We need a crawling mechanical baby for the air chamber. The exposure group wants to know how much dust and how many microbes an infant stirs out of a used carpet and breathes in, and we can't put a child in there. It should crawl on its belly at half a metre a minute or better, with each hand striking the carpet at least once a second, for runs of half an hour. Keep it life-size: at most 500 mm long with an arm stretched out and 270 mm wide, tether aside. It should weigh about 4 kg, within a tenth, because the weight presses on the pile. Static pulls particles out of the air, so body, arms and head must drain to earth.

At the mouth it carries our IOM-type dust sampler (30 mm body, 37 mm cap, 7 mm side outlet) on a 10 x 7 mm pump tube. Beside it sits the open end of the particle counter's 7 x 4 mm tube. Both inlets belong 150 to 250 mm above the carpet. Allow 0.2 kg for what hangs on the face. Power comes from the bench supply outside, 7.4 V and 10 A, and the operator there must be able to cut the motors even if one switching part sticks. Expect 30 N at a hand as it strikes, knocks of 100 N sideways at a wrist or the head, and 80 N on a snagged tether.

Our own instrument workshop will build two a year. They're good at one-offs, but there's no money for moulds or dies, and one technician assembles the whole thing. Parts and shop time should stay under 7,000 dollars a robot. The students will want to change how the arms beat without asking us.

---

## What the carpet asks of an arm

I put the shoulder axis 165 mm above the carpet and let the hand swing at about 179 mm. Near the bottom of its stroke the hand reaches some 12 mm below carpet level, so it lifts the chest and pulls.

- **Strike:** at contact the hand is 71 mm ahead of the axis and 164 mm below it. The 30 N splits into 15 N forward and 26 N up: 15 x 0.164 + 26 x 0.071 = 4.3 N m.
- **Steady pull:** the hand bears about a quarter of the weight, 10 N. At a friction of 0.6 that is 6 x 0.164 + 10 x 0.071 = 1.7 N m, for at most half of each cycle.
- **Speed:** a 48 degree stroke in 0.4 s averages 120 deg/s. Each hand then strikes every 0.8 s.
- **Side knock:** 100 N at the wrist, 157 mm from the axis, tips the shoulder with 15.7 N m. This load sizes the joint.

## Choices that shape the robot

| Choice | Taken | Rejected | Why it loses |
|---|---|---|---|
| Limbs | two arms, no legs | driven legs as well | more drives to buy, and legs would take weight off the belly |
| Drive | one servo per arm | one motor with cranks | one hand works at a time, so the motor is no smaller, and the beat is fixed in metal |
| Actuator | 60 kg cm hobby servo | 20 kg cm servo; industrial joint drive | the first stalls near 2 N m against 4.3; the second strains the budget |
| Arm support | separate bearings | arm on the servo's spline | 15.7 N m puts about 470 MPa in the 8 mm spline's root, which is bored for a 4 mm screw |
| Weight | steel keel as structure | aluminium keel | 1.2 kg short, and the robot tips forward |
| Body | printed shells | moulded shells | no moulds at two a year |
| Earthed skin | aluminium tape | bare nylon | nylon holds charge; tape can be cut for service and patched |

## Keeping 4 kg over a short sole

Head, servos and arms all lie forward, while the belly's flat is only about 60 mm long. The 500 mm limit leaves no room for a long tail as counterweight, so the mass goes into the hips.

The keel is a steel bar of 55 x 40 mm, 107 mm long, rising at 50 degrees from the sole into the rump: 235 cm3 x 7.85 = 1.8 kg. It joins both side frames and carries the belly, so no separate ballast is needed. I estimate the centre of mass at x = 33 mm, with the sole ending at x = 47. In aluminium the keel loses 1.2 kg at x = -39, and the centre moves to (4 x 33 + 1.2 x 39) / 2.8 = 64 mm, ahead of the sole.

## A shoulder that fits the width

The two servos stand back to back, 1 mm apart, with their outputs outward. Each sits in a window of a 6 mm aluminium side frame. Outboard come the horn, a coupling disc, a hub in two bearings and the arm.

The bearings are sealed 6804s with their centres 12 mm apart. The knock puts 15.7 / 0.012 = 1.3 kN on each, against a static rating of 2.4 kN. They sit in a turned cup whose legs straddle the servo. The inner rings are pressed on the hub. The outer rings push in by hand against two spiral rings without lugs, which touch only the outer rings.

The disc slides one way on the horn and the other way on the hub's tongue. The servo therefore gives torque only, and nobody has to centre it on the bearings. It stalls at 5.8 N m and is rated at 1.9 N m steady and 300 deg/s. The strike slows it for a moment to about 300 x (1 - 4.3 / 5.8) = 78 deg/s; at the steady pull some 210 remain, against the 120 needed.

Inside each arm a 6 mm plate runs from hub to wrist. Ignoring its washer, the knock stresses it to at most about 190 MPa beside the keyed hole, under the 6061-T6 yield of some 270 MPa. A soft felt washer, squeezed from 3 to 2.4 mm, keeps carpet dust out of the joint.

## Pieces and how they are made

| Pieces | Material | Process | What it asks of the shape |
|---|---|---|---|
| Torso, head and arm shells, neck plug, tray, sampler clip, tether clamp | PA12 | powder printing | open halves or a wide neck to empty the powder; 0.2 mm play; melted-in inserts |
| Side frames | aluminium 6061-T6 | laser, then mill | one dowel hole and one slot per pair, so the pitch may be 0.5 mm off |
| Arm cores | aluminium 6061-T6 | laser, key milled | corner radius for the cutter |
| Keel | steel S235 | sawn bright bar | drawn faces seat the frames |
| Hubs, bearing holders, cross tie, sleeves, spacer rings | aluminium 6061-T6 | turned, some milled | both bearings' seat in one chucking |
| Coupling discs | acetal | turned, slots milled | two crossed slots |
| Core washers | steel S235 | laser | bridge the keyed hole |
| Dust washers | soft felt | cut | plain rings |
| Servo shield | FR4 | board making | drilled for keyed plugs |

Servos, bearings, controller, sampler, tubes, tapes and fasteners are bought.

## Air lines and earth

The sampler faces forward in a cup, its inlet 212 mm up. The cup is bored to 30.4 mm for the 30 mm body, and a silicone elbow and sleeve join the 7 mm outlet to the pump tube. The counter's tube ends 113 mm to its right, 198 mm up, and stands about 205 mm free beyond its last tie. In conductive polyethylene (200 MPa) its own weight bends it by wL^4/8EI = 2.5 mm from a rigid root. Soft silicone at 5 MPa would hang down. Both tubes are warmed and set to their run.

An earth wire reaches a terminal in the rump that clamps the torso's foil, and goes on to the frame. Each arm's foil drains through a copper strip, core, hub and bearings with conductive grease. A foil strap up the nape earths the head.

## Power, stop and wiring

An Arduino Uno sits on the back, where students can reach its USB socket. A shield above it feeds each servo through a 2 A time-lag fuse. Striking, they draw at most 2 x 3 = 6 A. Two blocked servos draw 2 x 5 = 10 A and the logic 0.1 A more, so the supply's voltage sags until the fuses open; how the controller takes that is to be tested. A relay and a MOSFET stand in series, and the operator's button releases both, so either one cuts the servos. Fuses, MOSFETs and the 5 V regulator for the relay's coil aren't in the model yet and must be placed before the board is ordered. Keyed plugs cannot go in reversed, but the two servo plugs are alike and can be swapped, so they need marks, which the model lacks. The servo leads run up the spine and through a grommet.

## Assembly and service

1. Fit the servos in their frames. Build hubs, bearings and holders on the bench and screw them on.
2. Join the frames with keel and tie, and lower them into the belly.
3. Trap the neck plug as the back shell closes, with the leads led out.
4. Fit head, arms and foil, and test the earth.
5. Add clamp base, boards, sampler and tubes.

Boards and sampler stay outside the foil. Reaching a servo means cutting the foil and patching it. Whether one technician manages every step is to be tried on the first robot.

## Check against the brief

| Target | Verdict |
|---|---|
| Length 500 mm, width 270 mm | met: about 425 and 235 mm, foil and flank tubes included; the longer rump below has 75 mm to grow in |
| About 4 kg | to be weighed; estimated at 4.1 kg, or 4.3 with the full load on the face, so the longer rump may add 0.1 kg |
| 0.5 m/min | to be tested; an estimated 20 mm a cycle gives 1.5 m/min |
| One strike a second per hand | set to every 0.8 s; to be tested on carpet |
| Half-hour runs | to be tested; estimated 0.9 to 1.3 N m rms against 1.9, with the servos' temperature logged, since up to 2 x 1 A x 7.4 V = 15 W stays under the foil |
| Inlets at 150 to 250 mm | 198 and 212 mm at rest; to be tested in motion, since a roll of 18 degrees brings the counter's down to about 150; that leaves nothing for sag, so its end must be set higher |
| 30 N strike | within the servo's stall torque, 4.3 of 5.8 N m; arm shells to be tested |
| 100 N knocks | bearings and core pass by calculation; hub joint, screws and printed shells to be tested |
| 80 N on the tether | to be pull-tested |
| 0.2 kg on the face | missed: the robot may settle on a raised hand; the longer rump below has to be worked out, then tested |
| Earthed body, arms, head | to be measured, above all through the bearings; missed on boards, sampler cup, tether clamp, black tape and pump tube |
| 7.4 V, 10 A; stop despite one stuck part | to be tested with each part bridged in turn: relay or MOSFET may stick, and if the button does, the operator switches off the bench supply at hand |
| 7,000 dollars | not costed; served by hobby servos, printed shells and laser-cut plate, but parts and shop hours must be added up before release |
| Beat changed by the students | met: a new program through the USB socket |

Weak spots, all still open:

- The full 0.2 kg at the mouth moves the centre of mass about 10 mm forward, to within 5 mm of the sole's edge. The robot may roll by an estimated 18 degrees and settle on a raised hand until the next beat. A hand that already rests on the carpet cannot strike it, so the keel's centre must move 25 mm back into a longer rump, which returns the whole robot's to 43 - 1.8 x 25 / 4.3 = 33 mm; whether that stops the roll is to be tested with the full load.
- Hand and belly wear the same foil. On a hard floor with slow strokes the advance fades to a few millimetres a cycle. The brief asks for carpet only; a hard floor would need palms that grip better.
- The white tube clears the fully raised right arm by only about 2 mm. It must run further outboard, where the width leaves 35 mm.
- Boards, black tape, the pump tube and the bare nylon of sampler cup and tether clamp are not earthed. Before release the boards need an earthed cover, and the others conductive grades.

The model that follows does not have the longer rump and the shifted keel yet. They hold up the robot's release for runs with the full 0.2 kg on the face. The keel's foot, 14 mm up, would reach back to x = -56, where the belly's skin has already risen to about 20 mm. So belly, back and side frames have to be drawn anew around it, and foil, tubes and wires laid afresh over the longer back, all within the 0.1 kg that is left.

design.py (build123d, millimetres) builds the pieces and their assembly, and ends with product, the parts list, where each made piece names the folder of its shop programs. Its other words: bodies: what moves as one, the first standing still; joins: how the copies of a body hold; joints: a tree, each at 0 in the pose drawn; cables: drawn only; order: each copy with the way it comes from, and how far; show: about six seconds of the product at work; yearly: how many are made in a year; spec: the ratings, loads, sizes and flows of such a product; drives: what moves each axis; tools: tool points with their payload. Part 1 of 3:

FILE: design.py
"""Legless crawling infant robot: two servo arms drag a foil-wrapped doll body over carpet while its face samples the air."""

import math
import random
from functools import cache

from build123d import *


# ---------------------------------------------------------------- skin
# Rows of a body: x and z of its under side, x and z of its upper side, y of its middle, half width, fullness (2 is an ellipse).
TORSO = [  # rump to neck
    (-116, 92, -114, 102, 0, 9, 2), (-112, 83, -108, 109, 0, 25, 2.2), (-102, 69, -97, 113, 0, 41, 2.5), (-85, 49, -80, 115, 0, 55, 2.8),
    (-61, 25, -60, 112, 0, 66, 3), (-35, 7, -39, 108, 0, 72, 3.2), (-5, -1, -18, 104, 0, 73, 3.1), (34, -2, 2, 102, 0, 71, 2.9),
    (72, 10, 22, 105, 0, 66, 2.7), (105, 38, 42, 116, 0, 61, 3), (133, 69, 59, 133, 0, 59, 3), (151, 103, 71, 152, 0, 59, 3),
    (160, 134, 80, 172, 0, 59, 3), (163, 157, 89, 191, 0, 57, 3), (162, 174, 99, 206, 0, 50, 2.9), (157, 189, 107, 215, 0, 34, 2.4)]
HEAD = [  # neck to crown
    (160, 179, 102, 209, 0, 37, 2.5), (177, 176, 101, 217, 0, 40, 2.4), (195, 179, 102, 227, 0, 43, 2.3), (209, 197, 101, 238, 0, 47, 2.3),
    (213, 222, 102, 251, 0, 50, 2.3), (213, 247, 108, 264, 0, 49, 2.2), (207, 268, 120, 277, 0, 41, 2.1), (191, 283, 139, 288, 0, 26, 2),
    (172, 291, 158, 292, 0, 7, 2)]
ARM = [  # the left arm from shoulder to finger tips, about the shoulder's axis
    (-27, 12, -21, 21, 76, 8, 2), (-29, -4, -6, 29, 78, 21, 2.3), (-19, -21, 14, 29, 80, 26, 2.5), (3, -32, 35, 19, 82, 25, 2.5),
    (24, -47, 56, -2, 85, 22, 2.3), (46, -67, 72, -27, 87, 20, 2.2), (74, -82, 86, -41, 87, 20, 2.2), (106, -84, 108, -43, 85, 19, 2.2),
    (134, -80, 130, -42, 83, 19, 2.3), (156, -73, 150, -37, 81, 20, 2.5), (168, -64, 165, -38, 80, 15, 2.5), (172, -53, 171, -45, 80, 5, 2)]
BEND = [(-16, -5, -16, 5, 0, 5, 2), (-12, -8, -12, 8, 0, 8, 2), (-4, -10, -4, 10, 0, 9, 2), (5, -9, 5, 9, 0, 9, 2), (13, -7, 13, 7, 0, 7, 2), (18, -4, 18, 4, 0, 4, 2)]
CUFF = [(36, -38, 36, 38, 0, 38, 2), (46, -35, 46, 35, 0, 35, 2), (56, -31, 56, 31, 0, 31, 2), (68, -29, 68, 29, 0, 29, 2)]  # foil round each shoulder, outward
TORSO_WALL, HEAD_WALL, ARM_WALL = 3, 2.5, 2.5
ADHESIVE = 0.1  # under the foil tape
SOLE = 0.5  # height of the flat that the belly slides on
PRINT_PLAY = 0.2

# ---------------------------------------------------------------- shoulders: sizes along the axis count from the robot's middle
SHOULDER = Vector(121, 0, 165)
CHEST_SLOPE = 62  # of the upper spine, the servos and the shells' seam
STROKE_UP, STROKE_DOWN = 20, 70  # from the raised right arm
LEFT_SWING = 45  # the left hand is on the carpet; from here down a hand lifts the chest and pulls
GAIT_STROKE, GAIT_SECONDS = 48, 0.4
SERVO_L, SERVO_W, SERVO_H, SERVO_NOSE = 65, 30, 48, 16.5  # 60 kg cm class
LUG_SPAN, LUG_T, LUG_PITCH, LUG_ROWS, LUG_DOWN = 83, 4, 75, 17, 33
SERVO_MID = SERVO_NOSE - SERVO_L / 2
SERVO_HOLES = [(SERVO_MID + a * LUG_PITCH / 2, b * LUG_ROWS / 2) for a in (1, -1) for b in (1, -1)]
SERVO_TOP, COLLAR_H = SERVO_H - LUG_DOWN, 2
SPLINE_D, SPLINE_H, SPLINE_TEETH = 8, 6, 18
HORN_L, HORN_W, HORN_T, HORN_H = 34, 14, 4, 7  # a straight double arm
FRAME_FACE, FRAME_T = 33.5, 6
FRAME_IN = FRAME_FACE - FRAME_T
HORN_FACE = FRAME_FACE + SERVO_TOP + COLLAR_H + 0.5 + HORN_H
# An Oldham disc slides on the horn one way and on the hub's tongue the other, so that the servo gives torque only
DISC_D, DISC_H, DISC_BORE, DISC_PLAY, DISC_FLOAT, TONGUE_W, TONGUE_H = 35, 9, 9, 0.08, 0.4, 8, 3.5
DISC_AT = HORN_FACE + DISC_FLOAT - HORN_T
HUB_FOOT = DISC_AT + DISC_H + DISC_FLOAT - TONGUE_H
# Two 6804 carry each arm: a knock of 100 N at the wrist puts 1.3 kN on each, against a static rating of 2.4 kN
BEARING_BORE, BEARING_D, BEARING_W, BEARING_AT, BEARING_GAP = 20, 32, 7, 66, 5
BEARINGS_AT = BEARING_AT, BEARING_AT + BEARING_W + BEARING_GAP
JOURNAL, BEARING_SEAT = BEARING_BORE + 0.01, BEARING_D + 0.01  # k5, pressed; H7, pushed in by hand
HUB_D, HUB_FLANGE, HUB_COLLAR, HUB_RECESS_D, HUB_RECESS, HUB_TAP, DRIVE_D, DRIVE_FLATS, DRIVE_H = 30, 5, 22.5, 10, 2, 16, 16, 12, 6
SHOULDER_FACE, SHOULDER_D = 63, 59
HOLDER_D, HOLDER_ROOM, HOLDER_NOSE = 52, 37, 43
HOLDER_SLOT, HOLDER_SLOT_H, HOLDER_DRILL, HOLDER_POCKET, HOLDER_SINK = 31, 18.5, 3.4, 6, 5.5
HOLDER_HOLES, HOLDER_DOWELS = [(a * 12, b * 19.5) for a in (1, -1) for b in (1, -1)], [(0, 22), (0, -22)]
CLIP_GROOVE, CLIP_SLOT = 33.7, 1.3  # DIN 472, 32; two rings lie between the bearings, one against each
CLIP_T, CLIP_WALL, CLIP_GAP = 1.14, 2.4, 8  # a spiral ring has no lugs, so it bears on the outer ring alone
GROOVES_AT = BEARING_AT + BEARING_W, BEARINGS_AT[1] - CLIP_SLOT
SEAT_AT, HOLDER_END = BEARING_AT - 1, BEARINGS_AT[1] + BEARING_W
LEAD_IN = 0.5
RING_D, RING_BORE, RING_H = 23.5, 20.1, 2.5
FELT_D, FELT_BORE, FELT_T, FELT_SQUEEZE = 55, 43.5, 3, 0.6  # soft felt, SAE F-26, which drags with about 0.2 N m
ARM_ROOT = SHOULDER_FACE + FELT_T - FELT_SQUEEZE
CORE_AT, CORE_T, CORE_W, CORE_EYE, CORE_HOLE, CORE_PLAY = HOLDER_END + RING_H, 6, 17, 32, 6.3, 0.04
KEY_CORNER, WASHER_D, WASHER_BORE, WASHER_T, ARM_SEAT = 2.6, 24, 6.6, 4, 4
STRIP_AT, STRIP_L, STRIP_W = 7.2, 22, 8  # earths the arm's foil to the core
ELBOW, WRIST = (80, -61), (146, -58)
CORE_HOLES = [(ELBOW[0] * 0.45, ELBOW[1] * 0.45), ELBOW, WRIST]
ARM_SEAM = CORE_AT + CORE_T

# ---------------------------------------------------------------- frame and shells
# The frame is aluminium in the chest and steel in the hips: the keel rises from the sole into the rump and counterpoises head and arms,
# so that the robot's weight stands over the sole while one hand lifts the chest.
FRAME_FOOT = 14
FRAME_LOWER = [(62, 104), (20, 89), (-66, 94), (-76, 82), (-26, 22), (0, 24), (100, 78)]  # x, z
FRAME_UPPER = [(-45, -27), (14, -27), (28, -14), (28, 14), (14, 27), (-50, 27)]  # along the spine, and toward the back
FRAME_WINDOW = [(-18, 72), (8, 44), (62, 73)]
FRAME_CORNER, WINDOW_CORNER, WINDOW_PLAY, NOTCH_L, NOTCH_W = 8, 6, 0.5, 4.5, 7
TIE_AT, TIE_D, TIE_PILOT, TIE_PILOT_H, TIE_TAP, TIE_DRILL, TIE_PLAY = (89, 104), 14, 10, 5.5, 12, 16, 0.03
KEEL_X, KEEL_L, KEEL_T, KEEL_SLOPE = -5, 107, 40, 50
KEEL_BOLTS, KEEL_DOWELS, KEEL_TAP, KEEL_DRILL = (30, 90), (48, 72), 12, 15  # up the keel from its foot
KEEL_FEET = [(x, side * 19) for x in (3, -21) for side in (1, -1)]
DOWEL_DEPTH, DOWEL_SEAT, DOWEL_SLIP, DOWEL_SLOT = 7, 3.98, 4.03, 5
FRAME_EARTH, EARTH_COIL_AT, EARTH_COIL_R = (-14, 81), (-14, 63), 24
SEAM_Z = 78
SEAM_SCREWS = [(x, side * y) for x, y in ((-52, 56), (46, 58)) for side in (1, -1)]
NECK_SCREWS = [(23, side * 18) for side in (1, -1)]
BOSS_D, BOSS_SEAT, SPIGOT_D, SPIGOT_H = 10, 6, 6.5, 1.5
NECK_AT, NECK_KEY, NECK_D, NECK_H, NECK_BORE, NECK_FLANGE, NECK_SCREW = 34, 34, 44, 16, 22, 3, 9
INSERT_L, INSERT_HOLE = 6, 7.5
GROMMET_AT, GROMMET_HOLE, GROMMET_D, GROMMET_BORE, GROMMET_F = (73, 0, 158), 12, 16, 8, 2
EARTH_AT, EARTH_PAD, EARTH_T = (-68, -47, 110), 12, 12

# ---------------------------------------------------------------- sampler of the IOM kind: 15 mm inlet, 25 mm filter
SAMPLER_AT, SAMPLER_D, SAMPLER_L, SAMPLER_ROOM = (208, 0, 212), 30, 33, 22
CAP_D, CAP_H, CAP_FRONT, INLET, NOZZLE, FILTER_D, FILTER_T, CASSETTE_D, CASSETTE_H = 37, 8, 2, 15, 17, 25, 0.3, 26, 4
OUTLET_AT, OUTLET_D, OUTLET_REACH = 15, 7, 30
CUP_D, CUP_H, CUP_FLOOR, CUP_SCREWS, CUP_SET, CUP_LUG = 34, 14, 3, [(8, 0), (-8, 0)], 9, 21
CHEEK_AT, CHEEK_SLOPE, CHEEK_L = 2.7, 28, 14  # the sampler's earth strip leaves the cup along the cheek
TAIL_AT, TAIL_L = (5, -32, 7), 11  # the end of the bend's foil is pressed on the cheek's, which earths it

# ---------------------------------------------------------------- boards: x runs across the robot from its right, y toward the rump
UNO_L, UNO_W, PCB_T, PITCH, SOCKET_H = 68.6, 53.3, 1.6, 2.54, 8.5  # Arduino Uno R3
PIN, CONTACT = 0.64, 0.6  # a header's square pin, and the sprung contact that grips it
UNO_HOLES, UNO_PEG = [(13.97, 2.54), (66.04, 7.62), (66.04, 35.56)], (15.24, 50.8)
UNO_SOCKETS = [(27.94, 2.54, 8), (50.8, 2.54, 6), (18.8, 50.8, 10), (45.72, 50.8, 8)]  # first pin and count
UNO_AT, UNO_TILT = (-3, -UNO_L / 2, 116.5), 12
TRAY_X, TRAY_Y, TRAY_T, TRAY_POST = (-4, 72), (-4, 57), 2.5, 4
TRAY_SCREWS = [(UNO_L / 2 + a * 14, y) for a in (1, -1) for y in (14, 42)]
TRAY_UNDER = -TRAY_POST - TRAY_T
SHIELD_OUTLINE, SHIELD_CORNER = [(11.4, -12), (69.5, -12), (69.5, 55), (24, 55), (24, 10), (11.4, 10)], 2
STANDOFF_H, STANDOFF_AF, STANDOFF_STUD, SHIELD_DRILL = 11, 5, 6, 2.7  # M2.5, on the Uno's three screw holes
SHIELD_AT = PCB_T + STANDOFF_H
RELAY_AT, CAPACITOR_AT, SUPPLY_AT = (31.5, -9), (31.5, 26.5), (21, -6.5)
SERVO_HEADERS, STOP_AT, SIGNAL_AT = [(49.5, -4.5), (62.5, -4.5)], (63, 45), (64.5, 0.8)
POWER_AT, DIGITAL_AT = (43.18, 2.54), (54.61, 50.8)  # middles of the Uno's pins GND to VIN, and D7 to D0
JUMPER_AT, STOP_PITCH, STOP_H = (47, 45), 2.5, 11
VH_PITCH, VH_PIN, VH_DRILL, VH_AXIS, VH_H, VH_WAFER, VH_KEY, VH_TIP, VH_PLUG = 3.96, 1.14, 1.7, 3.4, 8.5, (4, 7.2), 13.4, 14.9, 11  # JST VH, side entry
RELAY_SIZE, CAPACITOR_D, CAPACITOR_L, CAPACITOR_PITCH = (15.4, 19.4, 15.5), 10, 25, 30
RELAY_PINS = [(0, 0, 1.3), (6.05, 1.95, 1), (6.05, 14.15, 1.3), (-6, 14.2, 1.3), (-5.95, 1.95, 1)]  # SRD pattern: x, y, hole

# ---------------------------------------------------------------- tether
WHITE_D, WHITE_BORE, BLACK_D, BLACK_BORE = 10, 7, 7, 4  # both semi-rigid, warmed and set to their run; the black one carries its own free end
ELBOW_BORE, SLEEVE_D, SLEEVE_BORE = 6, 12, 9  # free sizes: each is stretched by 1 mm over what it seals on
CLAMP_AT, CLAMP_HEADING, CLAMP_SLOPE, CLAMP_FOOT = Vector(-85, -24, 137), -32, 43, 116
CLAMP_L, CLAMP_W, CLAMP_CAP, CLAMP_GAP, CLAMP_SCREW, CLAMP_BOLTS = 14, 40, 12.5, 0.3, 15.5, (-8, 8)  # under the tape at the rump
CLAMP_SEAT, RIB_PITCH, RIB_W, RIB_H = 4.5, 7, 2, 0.3  # two ribs in each groove bite what lies in it
BLACK_GROOVE = BLACK_D + 0.5  # only the ribs close on this thick-walled tube
BESIDE = (WHITE_D + BLACK_D) / 2 + 0.2  # from one tube's middle to the other's, where they are bound
WIRES_SIDE, WIRES_D, CLAMP_RUN = 9, 5, (-27, 12)  # the five wires fill their groove, and cap and ribs close on them by a fifth
SUPPLY_D, EARTH_D, LEAD_D, STOP_D, JUMPER_D, TWIST = 2.2, 1.6, 1.6, 1.3, 0.8, 20  # supply 16 AWG, servo leads 20 AWG
WIRES_AT = [(-192, -6, 231), (-156, -4, 213), (-129, -2, 192), (-112, 0, 169)]
BEND_R, BEND_ANGLE = 16, 50
# Stations of the white tube: place, heading, and the black tube's angle round it (0 outboard, 90 below).
TETHER = [((-190, -7, 277), (0.68, -0.03, -0.73), -60), ((-156, -10, 237), (0.62, -0.04, -0.78), -30), ((-127, -10, 198), (0.55, -0.03, -0.83), 20)]
FLANK = [((-19, -68, 124), (0.92, -0.29, 0.27), 75), ((19, -90, 138), (0.86, -0.38, 0.34), 145), ((70, -109, 162), (0.89, -0.26, 0.38), 120), ((102, -116, 177), (0.91, -0.1, 0.41), 90)]
WHITE_END, BLACK_END = [(143, -110, 197)], [(159, -119, 186), (212, -113, 198)]
BLACK_WINDS = [(-141, -19, 217), (-46, -63, 115), (2, -75, 122)]  # the black tube winds round the white one, and over the earth terminal
STRAP_W, TAPE_T = 15, 0.3
STRAPS = [((5.1, 0.62), (4.4, 0.725)), ((7.7, 0.53), (6.7, 0.66))]  # from and to, each as a row of the torso and a share of its girth
NAPE_TORSO, NAPE_HEAD = (12.8, 13.3, 13.8, 14.3), (1, 1.5, 2, 2.5)  # rows that the neck strap lies on

# ---------------------------------------------------------------- planes
UP = Vector(math.cos(math.radians(CHEST_SLOPE)), 0, math.sin(math.radians(CHEST_SLOPE)))
BACK = Vector(-UP.Z, 0, UP.X)
CHEST = Plane(SHOULDER, UP, BACK)
NECK = Plane(SHOULDER + UP * NECK_AT, -BACK, UP)
FACE = Plane(SAMPLER_AT, (0, 0, -1), (1, 0, 0))
UNO = Plane(UNO_AT, (0, 1, 0), Vector(0, 0, 1).rotate(Axis.Y, UNO_TILT))
SHIELD_TOP = UNO.offset(SHIELD_AT + PCB_T)
GROMMET = Plane(GROMMET_AT, UP, BACK)
CLAMP_BASE = Plane((CLAMP_AT.X, CLAMP_AT.Y, CLAMP_FOOT), Vector(1, 0, 0).rotate(Axis.Z, CLAMP_HEADING), (0, 0, 1))
CLAMP_SPLIT = Plane.XY.offset(CLAMP_AT.Z - CLAMP_FOOT).rotated((0, CLAMP_SLOPE, 0))
CLAMP = Plane(CLAMP_BASE.location * CLAMP_SPLIT.location)
KEEL = Plane((KEEL_X, 0, FRAME_FOOT), Vector(-1, 0, 0).rotate(Axis.Y, KEEL_SLOPE), Vector(0, 0, 1).rotate(Axis.Y, KEEL_SLOPE))
EARTH = Plane(EARTH_AT, (0.5, 0.85, 0), (0, 0, 1))
ABOVE, BELOW = (Align.CENTER, Align.CENTER, Align.MIN), (Align.CENTER, Align.CENTER, Align.MAX)
SIDES = {"right": -1, "left": 1}


def on_shoulder(side, out, x_dir=UP):
    """The plane square to the shoulder's axis, so far out from the robot's middle; its z points outward."""
    return Plane(SHOULDER + Vector(0, side * out, 0), x_dir, (0, side, 0))


def on_spine(along, back):
    p = SHOULDER + UP * along + BACK * back
    return p.X, p.Z


def on_keel(along):
    p = KEEL.origin + KEEL.x_dir * along
    return p.X, p.Z


def pins(count, x=0, y=0, pitch=PITCH):
    return [(x + (k - (count - 1) / 2) * pitch, y) for k in range(count)]


# ---------------------------------------------------------------- sculpted bodies
def row_at(rows, t):
    """The row at place t, on a smooth curve through the given ones."""
    k = min(max(int(t), 0), len(rows) - 2)
    b, c, s = rows[k], rows[k + 1], t - k
    a = rows[k - 1] if k else [2 * p - q for p, q in zip(b, c)]
    d = rows[k + 2] if k + 2 < len(rows) else [2 * q - p for p, q in zip(b, c)]
    return [q + s * (r - p + s * (2 * p - 5 * q + 4 * r - u + s * (3 * (q - r) + u - p))) / 2 for p, q, r, u in zip(a, b, c, d)]


def inner_row(rows, t, wall):
    """That row, moved inward by a wall."""
    row, step = row_at(rows, t), [q - p for p, q in zip(row_at(rows, t - 0.2), row_at(rows, t + 0.2))]
    under, over, depth = math.hypot(*step[:2]), math.hypot(*step[2:4]), math.dist(row[:2], row[2:4])
    along = ((step[0] + step[2]) * (row[3] - row[1]) - (step[1] + step[3]) * (row[2] - row[0])) / depth / 2
    return [row[0] - wall * step[1] / under, row[1] + wall * step[0] / under, row[2] + wall * step[3] / over, row[3] - wall * step[2] / over,
            row[4], row[5] - wall * abs(along) / math.hypot(along, step[5]), row[6]]


def on_row(row, turn):
    """A point of a row's outline: turn 0 is underneath, a quarter is toward +y."""
    x0, z0, x1, z1, y, half, n = row
    c, s = math.cos(math.tau * turn), math.sin(math.tau * turn)
    r = (abs(c) ** n + abs(s) ** n) ** (-1 / n)
    return Vector((x0 + x1 + (x0 - x1) * r * c) / 2, y + half * r * s, (z0 + z1 + (z0 - z1) * r * c) / 2)


def on_body(rows, t, turn):
    """A point of the surface, and the way out of it."""
    row = row_at(rows, t)
    along = on_row(row_at(rows, t + 0.1), turn) - on_row(row_at(rows, t - 0.1), turn)
    return on_row(row, turn), (on_row(row, turn + 0.005) - on_row(row, turn - 0.005)).cross(along).normalized()


def body(rows, wall=0.0):
    """The smooth solid through the rows; with a wall, the room inside it."""
    outlines = [[on_row(inner_row(rows, k / 2, wall), (i + 0.5) / 24) for i in range(24)] for k in range(2 * len(rows) - 1)]
    return Solid.make_loft([Wire([Edge.make_spline(points, periodic=True, parameters=list(range(25)))]) for points in outlines])


def crumpled(rows, facet, depth, burnish=None):
    """Hand-laid foil over a body: rings of uneven facets that stand up to depth off it. burnish presses a corner down."""
    hand, last, t, spots, rings = random.Random(len(rows)), len(rows) - 1, 0.0, [], []
    while not rings or spots[-1][0] < last:
        row = row_at(rows, t)
        count = max(round(sum((on_row(row, k / 12) - on_row(row, (k + 1) / 12)).length for k in range(12)) / facet), 7)
        pace = facet / max((on_row(row_at(rows, t + 0.1), a) - on_row(row, a)).length * 10 for a in (0, 0.25, 0.5))
        rings.append(range(len(spots), len(spots) + count))
        spots += [(t + pace * hand.uniform(-0.3, 0.3) * (0 < t < last), (k + 0.5 + hand.uniform(-0.35, 0.35)) / count) for k in range(count)]
        t = last if t + 1.4 * pace > last else t + pace
    facets = []
    for a, b in zip(rings, rings[1:]):
        p, q = a[-1], b[-1]
        for k in sorted([*a, *b], key=lambda k: spots[k][1]):
            facets.append((p, k, q))
            p, q = (k, q) if k in a else (p, k)
    points, ways = zip(*(on_body(rows, *spot) for spot in spots))
    lifts, beside = [depth * hand.uniform(0, 0.45) for _ in spots], [set() for _ in spots]
    for three in facets:  # a flat facet must clear the curve under it
        sag = max((ways[i] - ways[j]).dot(points[i] - points[j]) / 6 for i, j in zip(three, three[1:] + three[:1]))
        for k in three:
            lifts[k] = max(lifts[k], max(sag, 0) + 4 * ADHESIVE)
            beside[k].update(three)
    flat = set(range(len(spots)))
    for k in hand.sample(range(len(spots)), len(spots) // 2):  # wrinkles run on until they meet
        heading, ridge = Vector(*(hand.uniform(-1, 1) for _ in "xyz")), []
        while k in flat and len(ridge) < 6:
            ridge.append(k)
            lifts[k] = max(lifts[k], depth * hand.uniform(0.85, 1))
            k = max(sorted(beside[k] - set(ridge)), key=lambda j: (points[j] - points[ridge[-1]]).normalized().dot(heading))
        flat -= {j for i in ridge for j in beside[i]}
    corners = [p + way * lift for p, way, lift in zip(points, ways, lifts)]
    corners = list(map(burnish, corners)) if burnish else corners
    for ring in (rings[0], rings[-1]):
        facets += [(len(corners), ring[k - 1], ring[k]) for k in range(len(ring))]
        corners.append(sum((points[k] + ways[k] * depth for k in ring), Vector()) / len(ring))
    return Solid(Shell([Face(Wire.make_polygon([corners[k] for k in f])) for f in facets])).fix()


def beyond(plane, size=600):
    """All that lies on the side of a plane that its z points to."""
    return Solid.make_box(size, size, size, Plane(plane.from_local_coords((-size / 2, -size / 2, 0)), plane.x_dir, plane.z_dir))


def under(z):
    return beyond(-Plane.XY.offset(z))


def post(plane, x, y, d, start, end):
    """A round bar that stands square on a plane."""
    return Solid.make_cylinder(d / 2, end - start, Plane(plane.from_local_coords((x, y, start)), plane.x_dir, plane.z_dir))


# ---------------------------------------------------------------- torso
def pads():
    """What stands out of the torso's skin: shoulders, tray posts and seats of grommet, clamp and earth terminal."""
    with BuildPart() as seat:
        with BuildSketch(CLAMP_BASE):
            RectangleRounded(CLAMP_L + 2, CLAMP_W - 10, 4)
        extrude(amount=-13)
    return [*(post(on_shoulder(side, 0), 0, 0, SHOULDER_D, 42, SHOULDER_FACE) for side in (1, -1)),
            *(post(UNO, x, y, BOSS_D, TRAY_UNDER - 12, TRAY_UNDER) for x, y in TRAY_SCREWS),
            post(GROMMET, 0, 0, GROMMET_D + 5, -TORSO_WALL - 1, 0), post(EARTH, 0, 0, EARTH_PAD, -EARTH_T, 0), seat.part]


@cache
def torso_shell():
    """Both shells as one, with their bosses and ribs."""
    with BuildPart() as room:
        add(body(TORSO, TORSO_WALL))
        add([beyond(NECK.offset(-TORSO_WALL)), under(SOLE + TORSO_WALL)], mode=Mode.SUBTRACT)
        with BuildSketch(Plane.XY.offset(FRAME_FOOT)):  # the keel's bed
            with Locations(*KEEL_FEET):
                Circle(7)
            with Locations(*[(x, 0) for x, _ in KEEL_FEET[::2]]):
                Rectangle(3, 150)
            with Locations(*KEEL_FEET[:2]):
                Rectangle(160, 3)
        extrude(amount=-FRAME_FOOT - 1, mode=Mode.SUBTRACT)
        with BuildSketch(Plane.XY.offset(SEAM_Z - 16)):  # screw bosses, webbed to the flanks
            for x, y in SEAM_SCREWS:
                with Locations((x, y)):
                    Circle(BOSS_D / 2)
                with Locations((x, y + math.copysign(12, y))):
                    Rectangle(3, 24)
        extrude(amount=70, mode=Mode.SUBTRACT)
        add([post(CHEST, x, y, BOSS_D, -60, 60) for x, y in NECK_SCREWS], mode=Mode.SUBTRACT)
    with BuildPart() as shell:
        add(body(TORSO))
        add([beyond(NECK), under(SOLE)], mode=Mode.SUBTRACT)
        add(room.part, mode=Mode.SUBTRACT)
        add(pads())
        for side in (1, -1):
            add(post(on_shoulder(side, 0), 0, 0, HOLDER_D + 1, FRAME_FACE - 1, SHOULDER_FACE + 1), mode=Mode.SUBTRACT)
            for length, height in ((LUG_SPAN, LUG_T + 6), (SERVO_L, SERVO_TOP + 2)):  # room for the servo
                with BuildSketch(on_shoulder(side, FRAME_FACE - 1)):
                    with Locations((SERVO_MID, 0)):
                        RectangleRounded(length + 2, SERVO_W + 2, 2)
                extrude(amount=height + 0.5, mode=Mode.SUBTRACT)
        with BuildSketch(NECK.offset(1)):
            RectangleRounded(NECK_KEY + 2 * PRINT_PLAY, NECK_KEY + 2 * PRINT_PLAY, 3)
        extrude(amount=-TORSO_WALL - 2, mode=Mode.SUBTRACT)
    return shell.part


def back_side():
    """All that lies over the seam: level along the hips, then up the spine through shoulders and neck."""
    knee = (SEAM_Z - SHOULDER.Z) / UP.Z
    with BuildPart() as side:
        with BuildSketch(Plane.XZ):
            Polygon((-200, SEAM_Z), on_spine(knee, 0), on_spine(100, 0), (-200, on_spine(100, 0)[1]), align=None)
        extrude(amount=100, both=True)
    return side.part


def seam_screws():
    return [Location((x, y, SEAM_Z)) for x, y in SEAM_SCREWS] + [CHEST.location * Location((x, y, 0)) for x, y in NECK_SCREWS]


def make_belly_shell():
    with BuildPart() as belly:
        add(torso_shell())
        add(back_side(), mode=Mode.SUBTRACT)
        with Locations(*seam_screws()):
            Cylinder(2, INSERT_HOLE + SPIGOT_H + 1, align=BELOW, mode=Mode.SUBTRACT)
        with Locations(*seam_screws()[4:]):  # seats of the back's spigots
            Cylinder(SPIGOT_D / 2 + PRINT_PLAY, SPIGOT_H + PRINT_PLAY, align=BELOW, mode=Mode.SUBTRACT)
        with Locations(*[Location((x, y, FRAME_FOOT - BOSS_SEAT)) for x, y in KEEL_FEET]):
            Cylinder(2.25, BOSS_SEAT, align=ABOVE, mode=Mode.SUBTRACT)
            Cylinder(4, FRAME_FOOT, align=BELOW, mode=Mode.SUBTRACT)
    return belly.part


def make_back_shell():
    with BuildPart() as back:
        add(torso_shell())
        add(back_side(), mode=Mode.INTERSECT)
        with Locations(*seam_screws()[4:]):
            Cone(SPIGOT_D / 2 - 0.3, SPIGOT_D / 2, SPIGOT_H, align=BELOW)
        with Locations(*seam_screws()):
            Cylinder(1.7, 2 * BOSS_SEAT, mode=Mode.SUBTRACT)
        with Locations(*[place * Pos(Z=BOSS_SEAT) for place in seam_screws()]):
            Cylinder(3.2, 45, align=ABOVE, mode=Mode.SUBTRACT)
        add([post(UNO, x, y, 4, TRAY_UNDER - INSERT_HOLE, TRAY_UNDER) for x, y in TRAY_SCREWS], mode=Mode.SUBTRACT)
        add([post(CLAMP_BASE, 0, y, 4, -INSERT_HOLE, 0) for y in CLAMP_BOLTS], mode=Mode.SUBTRACT)
        with Locations(GROMMET):  # a spot face on each side leaves the grommet its 3 mm
            Cylinder(GROMMET_HOLE / 2, 12, mode=Mode.SUBTRACT)
            Cylinder(GROMMET_D / 2 + 1, 6, align=ABOVE, mode=Mode.SUBTRACT)
        with Locations(GROMMET.offset(-TORSO_WALL)):
            Cylinder(GROMMET_D / 2 + 1, 6, align=BELOW, mode=Mode.SUBTRACT)
        add(post(EARTH, 0, 0, 5, -EARTH_T, 1), mode=Mode.SUBTRACT)
    return back.part


def make_neck_plug():
    waist = TORSO_WALL + PRINT_PLAY
    with BuildPart() as plug:
        Cylinder(NECK_D / 2, NECK_H, align=ABOVE)
        chamfer(plug.edges().sort_by(Axis.Z)[-1], 1)
        with BuildSketch():
            RectangleRounded(NECK_KEY, NECK_KEY, 3)
        extrude(amount=-waist)
        with BuildSketch(Plane.XY.offset(-waist)):
            RectangleRounded(NECK_KEY + 8, NECK_KEY - 9, 3)
        extrude(amount=-NECK_FLANGE)
        with BuildSketch(Plane.XY.offset(NECK_H)):
            Circle(NECK_BORE / 2)
        extrude(amount=-2 * NECK_H, mode=Mode.SUBTRACT)
        for side in (1, -1):
            with Locations(Plane((0, side * (NECK_D / 2 - 0.5), NECK_SCREW), (1, 0, 0), (0, side, 0))):
                Cylinder(2, INSERT_HOLE + 1, align=BELOW, mode=Mode.SUBTRACT)
                Cylinder(3.5, 2, align=ABOVE, mode=Mode.SUBTRACT)
    return plug.part


def neck_screws(out):
    return [NECK.location * Plane((0, side * out, NECK_SCREW), (1, 0, 0), (0, side, 0)).location for side in (1, -1)]


def make_head():
    with BuildPart() as room:
        add(body(HEAD, HEAD_WALL))
        add(beyond(-NECK.offset(HEAD_WALL)), mode=Mode.SUBTRACT)
        add([post(NECK, 0, 0, NECK_D + 7, -1, NECK_H + 3), post(FACE, 0, 0, CUP_D + 5, -CUP_FLOOR - INSERT_HOLE - 2, 12)], mode=Mode.SUBTRACT)
        with Locations(*neck_screws(NECK_D / 2)):
            Cylinder(BOSS_D / 2, 30, align=ABOVE, mode=Mode.SUBTRACT)
    with BuildPart() as head:
        add(body(HEAD))
        add(beyond(-NECK), mode=Mode.SUBTRACT)
        add(room.part, mode=Mode.SUBTRACT)
        with Locations(NECK):  # socket of the neck plug
            Cylinder(NECK_D / 2 + PRINT_PLAY, NECK_H + 0.5, align=ABOVE, mode=Mode.SUBTRACT)
            Cylinder(NECK_D / 2 - 4, NECK_H + 5, align=ABOVE, mode=Mode.SUBTRACT)
            Cone(NECK_D / 2 + 1, NECK_D / 2, 1, align=ABOVE, mode=Mode.SUBTRACT)
        with Locations(*neck_screws(NECK_D / 2 + 4)):
            Cylinder(1.7, 12, mode=Mode.SUBTRACT)
            Cylinder(3.2, 25, align=ABOVE, mode=Mode.SUBTRACT)
        with Locations(FACE.offset(-CUP_FLOOR)):
            Cylinder(CUP_D / 2 + PRINT_PLAY, 20, align=ABOVE, mode=Mode.SUBTRACT)
            with Locations(*CUP_SCREWS):
                Cylinder(2, INSERT_HOLE, align=BELOW, mode=Mode.SUBTRACT)
    return head.part


# ---------------------------------------------------------------- arms
def core_outline(grow=0.0):
    """Tapers from the eye to the elbow."""
    reach, eye, bar = Vector(ELBOW).length, CORE_EYE / 2 + grow, CORE_W / 2 + grow
    lean = (eye - bar) / reach
    flank = [(x + r * lean, r * math.sqrt(1 - lean**2)) for x, r in ((0, eye), (reach, bar))]
    with BuildSketch() as outline:
        Circle(eye)
        Polygon(*[(x, -y) for x, y in flank], *flank[::-1], align=None, rotation=math.degrees(math.atan2(ELBOW[1], ELBOW[0])))
        SlotCenterPoint((Vector(ELBOW) + Vector(WRIST)) / 2, WRIST, 2 * bar)
    return outline.sketch


def make_arm_core(stock=0.0):
    with BuildPart() as core:
        with BuildSketch():
            add(core_outline())
            with Locations(*CORE_HOLES):
                Circle(CORE_HOLE / 2, mode=Mode.SUBTRACT)
        extrude(amount=CORE_T)
        with BuildSketch():  # milled to the hub's two flats
            RectangleRounded(DRIVE_D + 2 * (CORE_PLAY - stock), DRIVE_FLATS + 2 * (CORE_PLAY - stock), KEY_CORNER)
        extrude(amount=CORE_T, mode=Mode.SUBTRACT)
    return core.part


def strip_place(side):
    """In the forearm's seam, with x from the skin toward the core."""
    skin, way = min((on_body(ARM, STRIP_AT, k / 400) for k in range(100, 200)), key=lambda spot: abs(spot[0].Y - ARM_SEAM))
    return Plane((skin.X, side * ARM_SEAM, skin.Z + ADHESIVE), (-way.X, 0, -way.Z), (0, side, 0))


def make_earth_strip():
    with BuildPart() as strip:
        Box(STRIP_L, STRIP_W, TAPE_T, align=(Align.MIN, Align.CENTER, Align.MIN))
    return strip.part


def arm_screws(out):
    return [Plane((x, out, z), (1, 0, 0), (0, 1, 0)) for x, z in CORE_HOLES]


def armpit(out):
    """The flat that faces the shoulder."""
    return post(Plane.ZX, 0, 0, 150, 40, out)


@cache
def arm_shell():
    """Both halves of the left arm as one; a bulkhead crosses it at each screw."""
    with BuildPart() as room:
        add(body(ARM, ARM_WALL))
        add(armpit(ARM_ROOT + ARM_WALL), mode=Mode.SUBTRACT)
        for place, slope, width in zip(arm_screws(ARM_SEAM), (38, 18, -3), (32, 24, 24)):
            with Locations(place.location * Rot(Z=slope)):
                Cylinder(BOSS_D / 2 + 1, 70, mode=Mode.SUBTRACT)
                Box(4, width, 70, mode=Mode.SUBTRACT)
    with BuildPart() as shell:
        add(body(ARM))
        add(armpit(ARM_ROOT), mode=Mode.SUBTRACT)
        add(room.part, mode=Mode.SUBTRACT)
    return shell.part


@cache
def make_left_arm_inner():
    with BuildPart() as inner:
        add(arm_shell())
        add(beyond(Plane.ZX.offset(ARM_SEAM)), mode=Mode.SUBTRACT)
        with BuildSketch(Plane.XZ.offset(-ARM_SEAM)):  # the core lies in the bulkheads
            add(core_outline(PRINT_PLAY))
        extrude(amount=CORE_T, mode=Mode.SUBTRACT)
        add(post(Plane.ZX, 0, 0, HOLDER_NOSE + 1.5, ARM_ROOT - 1, CORE_AT), mode=Mode.SUBTRACT)
        with Locations(*arm_screws(CORE_AT)):
            Cylinder(2, INSERT_HOLE, align=BELOW, mode=Mode.SUBTRACT)
    return inner.part


@cache
def make_left_arm_outer():
    with BuildPart() as outer:
        add(arm_shell())
        add(beyond(Plane.ZX.offset(ARM_SEAM)), mode=Mode.INTERSECT)
        with Locations(*arm_screws(ARM_SEAM)):  # spigots find the core's holes
            Cone(CORE_HOLE / 2 - 0.5, CORE_HOLE / 2 - PRINT_PLAY, 2, align=BELOW)
            Cylinder(1.7, 12, mode=Mode.SUBTRACT)
        with Locations(*arm_screws(ARM_SEAM + ARM_SEAT)):
            Cylinder(3.2, 30, align=ABOVE, mode=Mode.SUBTRACT)
        with Locations(strip_place(1)):  # lets the earth strip out
            Box(12, STRIP_W + 1, 2 * (TAPE_T + PRINT_PLAY), mode=Mode.SUBTRACT)
    return outer.part


def mirrored(left):
    with BuildPart() as right:
        mirror(left, about=Plane.XZ)
    return right.part


def make_right_arm_inner():
    return mirrored(make_left_arm_inner())


def make_right_arm_outer():
    return mirrored(make_left_arm_outer())


# ---------------------------------------------------------------- frame
def frame_outline():
    with BuildSketch() as outline:
        Polygon(*FRAME_LOWER, *(on_spine(*p) for p in FRAME_UPPER), align=None)
        fillet(outline.vertices(), FRAME_CORNER)
        with Locations(Location(on_spine(SERVO_MID, 0), CHEST_SLOPE)):
            RectangleRounded(SERVO_L + WINDOW_PLAY, SERVO_W + WINDOW_PLAY, 1.5, mode=Mode.SUBTRACT)
            with Locations(((SERVO_L + WINDOW_PLAY) / 2, 0)):  # lets the servo's lead through
                RectangleRounded(2 * NOTCH_L, NOTCH_W, 2, mode=Mode.SUBTRACT)
        with BuildSketch(mode=Mode.SUBTRACT) as window:
            Polygon(*FRAME_WINDOW, align=None)
            fillet(window.vertices(), WINDOW_CORNER)
    return outline.sketch


FRAME_HOLES = {  # by diameter and kind: x, z
    (4, "tap"): [on_spine(*p) for p in SERVO_HOLES] + [FRAME_EARTH],
    (3, "tap"): [on_spine(*p) for p in HOLDER_HOLES],
    (5.5, "drill"): [on_keel(along) for along in KEEL_BOLTS],
    (DOWEL_SLIP, "ream"): [on_keel(KEEL_DOWELS[0]), on_spine(*HOLDER_DOWELS[0])],
    (TIE_PILOT, "ream"): [TIE_AT]}
# Of each pair of dowels, one locates in a round hole; the other only clocks, in a slot that points at that hole
FRAME_SLOTS = [(on_keel(KEEL_DOWELS[1]), -KEEL_SLOPE), (on_spine(*HOLDER_DOWELS[1]), CHEST_SLOPE + 90)]  # place and heading


def make_side_frame():
    with BuildPart() as frame:
        extrude(frame_outline(), amount=FRAME_T)
        for (d, _), places in FRAME_HOLES.items():
            with Locations(*places):
                Hole(d / 2)
        with BuildSketch():
            with Locations(*[Location(place, heading) for place, heading in FRAME_SLOTS]):
                SlotOverall(DOWEL_SLOT, DOWEL_SLIP)
        extrude(amount=FRAME_T, mode=Mode.SUBTRACT)
    return frame.part


def keel_sides(xs):
    """On the keel's flanks, the right one first."""
    return [Plane((x, side * FRAME_IN, 0), (1, 0, 0), (0, side, 0)) for side in (1, -1) for x in xs]


def keel_feet():
    return [Plane(KEEL.location.inverse() * Plane((x, y, FRAME_FOOT), (1, 0, 0), (0, 0, -1)).location) for x, y in KEEL_FEET]


def make_keel():
    """Bright flat bar, sawn so that both ends lie level."""
    half = KEEL_T / 2
    lean = half / math.tan(math.radians(KEEL_SLOPE))
    with BuildPart() as keel:
        with BuildSketch(Plane.XZ):
            Polygon((lean, -half), (KEEL_L + lean, -half), (KEEL_L - lean, half), (-lean, half), align=None)
        extrude(amount=FRAME_IN, both=True)
        with Locations(*keel_feet()):
            Cylinder(2, KEEL_TAP, align=BELOW, mode=Mode.SUBTRACT)
            Cylinder(1.65, KEEL_DRILL, align=BELOW, mode=Mode.SUBTRACT)
        with Locations(*keel_sides(KEEL_BOLTS)):
            Hole(2.5, KEEL_TAP)
            Hole(2.1, KEEL_DRILL)
        with Locations(*keel_sides(KEEL_DOWELS)):
            Hole(DOWEL_SEAT / 2, DOWEL_DEPTH)
            Hole(1.9, DOWEL_DEPTH + 0.5)
    return keel.part


def make_cross_tie():
    end, pilot = FRAME_IN + TIE_PILOT_H, (TIE_PILOT - TIE_PLAY) / 2
    with BuildPart() as tie:
        with BuildSketch(Plane.XZ):
            Polygon((0, 0), (TIE_D / 2, 0), (TIE_D / 2, FRAME_IN), (pilot, FRAME_IN), (pilot, end - LEAD_IN), (pilot - LEAD_IN, end), (0, end), align=None)
        revolve(axis=Axis.Z)
        with Locations((0, 0, end)):
            Hole(2.5, TIE_TAP)
            Hole(2.1, TIE_DRILL)
        mirror(about=Plane.XY)
    return tie.part


# ---------------------------------------------------------------- shoulder joint
HUB_SEAT, HUB_NECK = BEARING_AT - HUB_FOOT, CORE_AT - HUB_FOOT - 0.5
HUB_H = HUB_NECK + DRIVE_H
HUB_PROFILE = [(DRIVE_D / 2 - LEAD_IN, HUB_H), (DRIVE_D / 2, HUB_H - LEAD_IN), (DRIVE_D / 2, HUB_NECK), (JOURNAL / 2 - LEAD_IN, HUB_NECK),
               (JOURNAL / 2, HUB_NECK - LEAD_IN), (JOURNAL / 2, HUB_SEAT), (HUB_COLLAR / 2, HUB_SEAT), (HUB_COLLAR / 2, HUB_FLANGE),
               (HUB_D / 2, HUB_FLANGE), (HUB_D / 2, 0)]
HOLDER_H, HOLDER_STEP, HOLDER_SEAT, *HOLDER_GROOVES = (y - FRAME_FACE for y in (HOLDER_END, SHOULDER_FACE, SEAT_AT, *GROOVES_AT))
HOLDER_OUTSIDE = [(HOLDER_NOSE / 2 - LEAD_IN, HOLDER_H), (HOLDER_NOSE / 2, HOLDER_H - LEAD_IN), (HOLDER_NOSE / 2, HOLDER_STEP),
                  (HOLDER_D / 2 - LEAD_IN, HOLDER_STEP), (HOLDER_D / 2, HOLDER_STEP - LEAD_IN), (HOLDER_D / 2, 0)]
HOLDER_INSIDE = [(HOLDER_ROOM / 2, 0), (HOLDER_ROOM / 2, HOLDER_SEAT), (BEARING_SEAT / 2 + LEAD_IN, HOLDER_SEAT), (BEARING_SEAT / 2, HOLDER_SEAT + LEAD_IN),
                 (BEARING_SEAT / 2, HOLDER_H - LEAD_IN), (BEARING_SEAT / 2 + LEAD_IN, HOLDER_H)]
DISC_SLOTS = [(HORN_W + DISC_PLAY, HORN_T), (TONGUE_W + DISC_PLAY, TONGUE_H)]  # width and depth: the horn's, the hub's


def make_shoulder_hub():
    with BuildPart() as hub:
        with BuildSketch(Plane.XZ):
            Polygon(*HUB_PROFILE, (0, 0), (0, HUB_H), align=None)
        revolve(axis=Axis.Z)
        with Locations((0, 0, HUB_H)):  # M6
            Hole(3, HUB_TAP)
            Hole(2.5)
        Cylinder(HUB_RECESS_D / 2, HUB_RECESS, align=ABOVE, mode=Mode.SUBTRACT)  # clears the horn's screw
        with Locations(*[(0, side * (DRIVE_FLATS / 2 + 3), HUB_NECK) for side in (1, -1)]):
            Box(DRIVE_D, 6, DRIVE_H, align=ABOVE, mode=Mode.SUBTRACT)
        with Locations(*[(side * (TONGUE_W + HUB_D) / 2, 0) for side in (1, -1)]):
            Box(HUB_D, HUB_D, TONGUE_H, align=ABOVE, mode=Mode.SUBTRACT)
    return hub.part


def make_coupling_disc():
    with BuildPart() as disc:
        Cylinder(DISC_D / 2, DISC_H, align=ABOVE)
        Hole(DISC_BORE / 2)
        for across, (width, depth) in zip((Plane.YZ, Plane((0, 0, DISC_H), (1, 0, 0), (0, 1, 0))), DISC_SLOTS):
            flank = [(width / 2 + LEAD_IN, 0), (width / 2, LEAD_IN), (width / 2, depth)]
            with BuildSketch(across):
                Polygon(*flank, *[(-x, y) for x, y in flank[::-1]], align=None)
            extrude(amount=DISC_D, both=True, mode=Mode.SUBTRACT)
    return disc.part

def make_bearing_holder():
    """A cup whose two legs straddle the servo and are dowelled to the side frame; it comes off whole, with its bearings and hub."""
    with BuildPart() as holder:
        with BuildSketch(Plane.XZ):
            Polygon(*HOLDER_OUTSIDE, *HOLDER_INSIDE, align=None)
        revolve(axis=Axis.Z)
        with Locations(*[(0, 0, z) for z in HOLDER_GROOVES]):
            Cylinder(CLIP_GROOVE / 2, CLIP_SLOT, align=ABOVE, mode=Mode.SUBTRACT)
        Box(2 * HOLDER_D, HOLDER_SLOT, HOLDER_SLOT_H, align=ABOVE, mode=Mode.SUBTRACT)
        with Locations(*HOLDER_DOWELS):
            Cylinder(DOWEL_SEAT / 2, DOWEL_DEPTH, align=ABOVE, mode=Mode.SUBTRACT)
            Cylinder(1.9, DOWEL_DEPTH + 0.5, align=ABOVE, mode=Mode.SUBTRACT)
        with Locations(*HOLDER_HOLES):
            Hole(HOLDER_DRILL / 2)
        with BuildSketch(Plane.XY.offset(HOLDER_STEP - HOLDER_SINK)):  # the screws' heads lie under the felt
            for x, y in HOLDER_HOLES:
                SlotCenterPoint((x, 1.5 * y), (x, y), HOLDER_POCKET)
        extrude(amount=HOLDER_H, mode=Mode.SUBTRACT)
    return holder.part


def ring(outside, bore, height):
    with BuildPart() as part:
        Cylinder(outside / 2, height, align=ABOVE)
        Hole(bore / 2)
    return part.part


def make_spacer_ring():
    return ring(RING_D, RING_BORE, RING_H)


def make_bearing_sleeve():
    return ring(HUB_COLLAR, RING_BORE, BEARING_GAP)


def make_core_washer():
    return ring(WASHER_D, WASHER_BORE, WASHER_T)


def make_dust_washer():
    return ring(FELT_D, FELT_BORE, FELT_T)


def make_servo_case():
    with BuildPart() as case:
        with BuildSketch(Plane.XY.offset(-LUG_DOWN)):
            with Locations((SERVO_MID, 0)):
                RectangleRounded(SERVO_L, SERVO_W, 2)
        extrude(amount=SERVO_H)
        with BuildSketch():
            with Locations((SERVO_MID, 0)):
                RectangleRounded(LUG_SPAN, SERVO_W, 3)
            with Locations(*SERVO_HOLES):
                Circle(2.25, mode=Mode.SUBTRACT)
        extrude(amount=LUG_T)
        for z in (-8, 7 - LUG_DOWN):  # seams of lid, middle and floor
            with BuildSketch(Plane.XY.offset(z)):
                with Locations((SERVO_MID, 0)):
                    Rectangle(SERVO_L + 1, SERVO_W + 1)
                    RectangleRounded(SERVO_L - 0.6, SERVO_W - 0.6, 2, mode=Mode.SUBTRACT)
            extrude(amount=0.4, mode=Mode.SUBTRACT)
        with Locations((0, 0, SERVO_TOP)):
            Cylinder(9, COLLAR_H, align=ABOVE)
            with Locations((-12, 0)):
                Cylinder(7, COLLAR_H, align=ABOVE)
            Cylinder(SPLINE_D / 2 + 0.05, 16, mode=Mode.SUBTRACT)
        with Locations((SERVO_NOSE, 0, 4 - LUG_DOWN)):  # the lead comes out here
            Box(3, 5.5, 2.5, mode=Mode.SUBTRACT)
    return case.part


def spline(play):
    with BuildSketch() as section:
        Circle(SPLINE_D / 2 + play)
        with PolarLocations(SPLINE_D / 2, SPLINE_TEETH):
            Rectangle(0.8 - 2 * play, 0.6 - 2 * play, mode=Mode.SUBTRACT)
    return section.sketch


def make_servo_output():
    with BuildPart() as output:
        Cylinder(SPLINE_D / 2, 8 + COLLAR_H, align=BELOW)
        extrude(spline(0), amount=SPLINE_H)
        with Locations((0, 0, SPLINE_H)):
            Hole(2, 9)
    return output.part


def make_servo_horn():
    with BuildPart() as horn:
        with BuildSketch():
            RectangleRounded(HORN_L, HORN_W, 3)
        extrude(amount=-HORN_T)
        Cylinder(HORN_W / 2 - 0.5, HORN_H, align=BELOW)
        with BuildSketch(Plane.XY.offset(-HORN_H)):
            add(spline(0.02))
        extrude(amount=SPLINE_H - 0.5, mode=Mode.SUBTRACT)
        Hole(2.15)
        with GridLocations(HORN_L - 8, 1, 2, 1):
            Hole(1.25)
    return horn.part


def make_circlip():
    """Two turns of flat wire, wound into the groove; between its ends only one turn crosses."""
    with BuildPart() as clip:
        add(ring(CLIP_GROOVE, CLIP_GROOVE - 2 * CLIP_WALL, CLIP_T))
        with Locations((0, -CLIP_GROOVE / 2, 0), (0, -CLIP_GROOVE / 2, CLIP_T)):
            Box(CLIP_GAP, CLIP_GROOVE / 2, CLIP_T / 2, mode=Mode.SUBTRACT)
    return clip.part


# ---------------------------------------------------------------- sampler
def make_sampler_clip():
    """A cup in the face; a notch keys the sampler by its outlet and a set screw holds it."""
    with BuildPart() as cup:
        with Locations((0, 0, -CUP_FLOOR)):
            Cylinder(CUP_D / 2, CUP_H + CUP_FLOOR, align=ABOVE)
        with Locations(Plane((0, CUP_LUG, CUP_SET), (1, 0, 0), (0, 1, 0))):
            Cylinder(4, CUP_LUG / 2, align=BELOW)
            Hole(2, 4.5)
            Hole(1.6, CUP_LUG / 2)
        Cylinder(SAMPLER_D / 2 + PRINT_PLAY, CUP_H, align=ABOVE, mode=Mode.SUBTRACT)
        with Locations((0, 0, CUP_H)):
            Cone(SAMPLER_D / 2, SAMPLER_D / 2 + 0.8, 0.8, align=BELOW, mode=Mode.SUBTRACT)
        add(post(Plane.XZ, 0, OUTLET_AT, OUTLET_D + 3 * PRINT_PLAY, 0, CUP_D), mode=Mode.SUBTRACT)
        with Locations((0, 0, CHEEK_AT - 0.5)):  # bed of the earth strip, and its way out
            Box(STRIP_W + 2 * PRINT_PLAY, SAMPLER_D / 2 + TAPE_T, CUP_H, align=(Align.CENTER, Align.MAX, Align.MIN), mode=Mode.SUBTRACT)
            Box(STRIP_W + 2 * PRINT_PLAY, CUP_D, 1.5, align=(Align.CENTER, Align.MAX, Align.MIN), mode=Mode.SUBTRACT)
        with Locations(*CUP_SCREWS):
            CounterSinkHole(1.7, 3.4, counter_sink_angle=90)
    return cup.part


def make_sampler_strip():
    """Earths the sampler, which the set screw presses on it; its tail lies under the head's foil."""
    bore, wall, top, slope = -SAMPLER_D / 2, -CUP_D / 2 - 0.5, OUTLET_AT - OUTLET_D / 2 - 0.5, math.radians(CHEEK_SLOPE)
    under = [(bore, top), (bore, CHEEK_AT), (wall, CHEEK_AT), (wall - CHEEK_L * math.cos(slope), CHEEK_AT - CHEEK_L * math.sin(slope))]
    with BuildPart() as strip:
        with BuildSketch(Plane.YZ):
            Polygon(*under, *[(y, z + TAPE_T) for y, z in under[:1:-1]], (bore - TAPE_T, CHEEK_AT + TAPE_T), (bore - TAPE_T, top), align=None)
        extrude(amount=STRIP_W / 2, both=True)
    return strip.part


def make_sampler_body():
    with BuildPart() as housing:
        Cylinder(SAMPLER_D / 2, SAMPLER_L, align=ABOVE)
        add(post(Plane.XZ, 0, OUTLET_AT, OUTLET_D, 0, OUTLET_REACH))
        with Locations((0, 0, SAMPLER_L)):
            Hole(CASSETTE_D / 2 + 0.05, CASSETTE_H + FILTER_T)
            Hole(SAMPLER_ROOM / 2, SAMPLER_L - 9)
        add(post(Plane.XZ, 0, OUTLET_AT, OUTLET_D - 2, 0, OUTLET_REACH), mode=Mode.SUBTRACT)
    return housing.part


def make_sampler_cap():
    with BuildPart() as cap:
        Cylinder(CAP_D / 2, CAP_H, align=BELOW)
        chamfer(cap.edges().filter_by(GeomType.CIRCLE), 1)
        with Locations((0, 0, -CAP_FRONT)):
            Cylinder(SAMPLER_D / 2, CAP_H, align=BELOW, mode=Mode.SUBTRACT)
        Hole(NOZZLE / 2 + 0.1)
    return cap.part


def make_sampler_cassette():
    with BuildPart() as cassette:
        Cylinder(CASSETTE_D / 2, CASSETTE_H, align=BELOW)
        Cylinder(NOZZLE / 2, CAP_FRONT + 3, align=ABOVE)
        Hole(INLET / 2)
        with Locations((0, 0, -CASSETTE_H)):
            Cone(SAMPLER_ROOM / 2, INLET / 2, CASSETTE_H - 1, align=ABOVE, mode=Mode.SUBTRACT)
    return cassette.part


def make_filter():
    with BuildPart() as disc:
        Cylinder(FILTER_D / 2, FILTER_T, align=BELOW)
    return disc.part


# ---------------------------------------------------------------- boards
def plate(xs, ys, corner):
    with BuildSketch() as outline:
        with Locations((sum(xs) / 2, sum(ys) / 2)):
            RectangleRounded(xs[1] - xs[0], ys[1] - ys[0], corner)
    return outline.sketch


def make_board_tray():
    """Keeps the controller's pins off the earthed foil."""
    with BuildPart() as tray:
        with BuildSketch(Plane.XY.offset(TRAY_UNDER)):
            add(plate(TRAY_X, TRAY_Y, 4))
        extrude(amount=TRAY_T)
        with Locations(*UNO_HOLES, UNO_PEG):
            Cylinder(3.5, TRAY_POST, align=BELOW)
        with Locations(UNO_PEG):
            Cone(1.4, 1.2, PCB_T + 0.8, align=ABOVE)
        with Locations(*UNO_HOLES):
            Hole(1.75, 5.2)
        with Locations(*[(x, y, -TRAY_POST) for x, y in TRAY_SCREWS]):
            CounterSinkHole(1.7, 3.4, counter_sink_angle=90)
    return tray.part


def make_controller_board():
    with BuildPart() as board:
        with BuildSketch():
            Polygon((0, 0), (66, 0), (66, 2.5), (UNO_L, 5), (UNO_L, 38), (66, 40.5), (66, 51.8), (64.5, UNO_W), (0, UNO_W), align=None)
            with Locations(*UNO_HOLES, UNO_PEG):
                Circle(1.6, mode=Mode.SUBTRACT)
        extrude(amount=PCB_T)
    return board.part


def make_controller_parts():
    """Sockets, power jack, processor and regulator."""
    with BuildPart() as parts:
        for x, y, count in UNO_SOCKETS:
            with Locations((x + (count - 1) * PITCH / 2, y)):
                Box(count * PITCH - 0.1, PITCH, SOCKET_H, align=ABOVE)
                with Locations(*[(u, v, SOCKET_H) for u, v in pins(count)]):
                    Box(CONTACT, CONTACT, 6.5, align=BELOW, mode=Mode.SUBTRACT)
        for place, size in (((4.7, 7.6), (13, 9, 11)), ((46, 16.4), (35, 8, 6.5)), ((8, 18), (6.5, 6.5, 1.8)), ((20, 35), (5, 5, 1))):
            with Locations(place):
                Box(*size, align=ABOVE)
        add(post(Plane.YZ, 7.6, 6.5, 6.3, -2, 8), mode=Mode.SUBTRACT)
    return parts.part


def make_controller_metal():
    """USB socket, crystal, reset key and two capacitors."""
    with BuildPart() as metal:
        with Locations((1.7, 38.1)):
            Box(16, 12, 11, align=ABOVE)
        with Locations((-2.3, 38.1, 5.5)):
            Box(8, 8.5, 7.8, mode=Mode.SUBTRACT)
        with Locations((-1.3, 38.1, 5.5)):
            Box(8, 5.5, 3.2)
        with Locations((6, 49)):
            Box(6, 6, 3.5, align=ABOVE)
        with Locations((18, 9.5), (25, 9.5)):
            Cylinder(3.15, 5.5, align=ABOVE)
        with BuildSketch():
            with Locations((18, 26)):
                SlotOverall(11, 4.5)
        extrude(amount=3.5)
    return metal.part


def make_controller_lamp():
    with BuildPart() as lamp:
        Box(2, 3.2, 1.1, align=ABOVE)
    return lamp.part


SHIELD_HOLES = [*((RELAY_AT[0] + x, RELAY_AT[1] + y, d) for x, y, d in RELAY_PINS),
                *((CAPACITOR_AT[0], CAPACITOR_AT[1] + a * CAPACITOR_PITCH / 2, 1.2) for a in (1, -1)),
                *((SUPPLY_AT[0], SUPPLY_AT[1] + a * VH_PITCH / 2, VH_DRILL) for a in (1, -1)),
                *((x, y, VH_DRILL) for at in SERVO_HEADERS for x, y in pins(3, *at, VH_PITCH)),
                *((x, y, 1) for x, y in pins(2, *STOP_AT, STOP_PITCH)),
                *((x, y, 1) for count, at in ((2, SIGNAL_AT), (2, JUMPER_AT), (3, POWER_AT), (8, DIGITAL_AT)) for x, y in pins(count, *at)),
                *((x, y, SHIELD_DRILL) for x, y in UNO_HOLES)]


def shield_outline():
    with BuildSketch() as outline:
        Polygon(*SHIELD_OUTLINE, align=None)
        fillet(outline.vertices(), SHIELD_CORNER)
    return outline.sketch


def make_servo_shield():
    with BuildPart() as board:
        with BuildSketch():
            add(shield_outline())
            for x, y, d in SHIELD_HOLES:
                with Locations((x, y)):
                    Circle(d / 2, mode=Mode.SUBTRACT)
        extrude(amount=PCB_T)
    return board.part


def make_standoff():
    with BuildPart() as standoff:
        with BuildSketch():
            RegularPolygon(STANDOFF_AF / 2, 6, major_radius=False, rotation=30)
        extrude(amount=STANDOFF_H)
        Cylinder(1.25, STANDOFF_STUD, align=BELOW)
        with Locations((0, 0, STANDOFF_H)):
            Hole(1.25, STANDOFF_STUD)
    return standoff.part


def make_relay():
    with BuildPart() as relay:
        with Locations((0, 8.5)):
            Box(*RELAY_SIZE, align=ABOVE)
        fillet(relay.edges().filter_by(Axis.Z) + relay.edges().group_by(Axis.Z)[-1], 0.6)
        for x, y, d in RELAY_PINS:
            with Locations((x, y)):
                Cylinder(d / 2 - 0.1, 3.2, align=BELOW)
    return relay.part


def make_capacitor():
    with BuildPart() as can:
        add(post(Plane.XZ, 0, CAPACITOR_D / 2, CAPACITOR_D, -CAPACITOR_L / 2, CAPACITOR_L / 2))
        fillet(can.edges().filter_by(GeomType.CIRCLE), 1)
        add(post(Plane.XZ, 0, CAPACITOR_D / 2, 0.8, -CAPACITOR_PITCH / 2, CAPACITOR_PITCH / 2))
        add([post(Plane.XY, 0, a * CAPACITOR_PITCH / 2, 1, -3.2, CAPACITOR_D / 2 + 0.6) for a in (1, -1)])
    return can.part


def make_pin_header(count):
    with BuildPart() as header:
        Box(count * PITCH - 0.1, PITCH, STANDOFF_H - SOCKET_H, align=ABOVE)
        with Locations(*[(x, y, -3) for x, y in pins(count)]):
            Box(PIN, PIN, 11.5, align=ABOVE)
    return header.part


def make_vh_header(count):
    """JST VH with its pins toward -y; the wall over them keys the plug and takes its latch."""
    back, front = VH_WAFER
    toward = Align.CENTER, Align.MAX, Align.MAX
    with BuildPart() as header:
        with Locations((0, -back, VH_H)):
            Box(count * VH_PITCH - 0.06, front - back, VH_H, align=toward)
            Box((count - 1) * VH_PITCH, VH_KEY - back, 1.5, align=toward)
        with Locations(*[(x, VH_PIN / 2, VH_AXIS + VH_PIN / 2) for x, _ in pins(count, pitch=VH_PITCH)]):
            Box(VH_PIN, VH_PIN, VH_AXIS + 4, align=toward)
            Box(VH_PIN, VH_TIP + VH_PIN / 2, VH_PIN, align=toward)
    return header.part
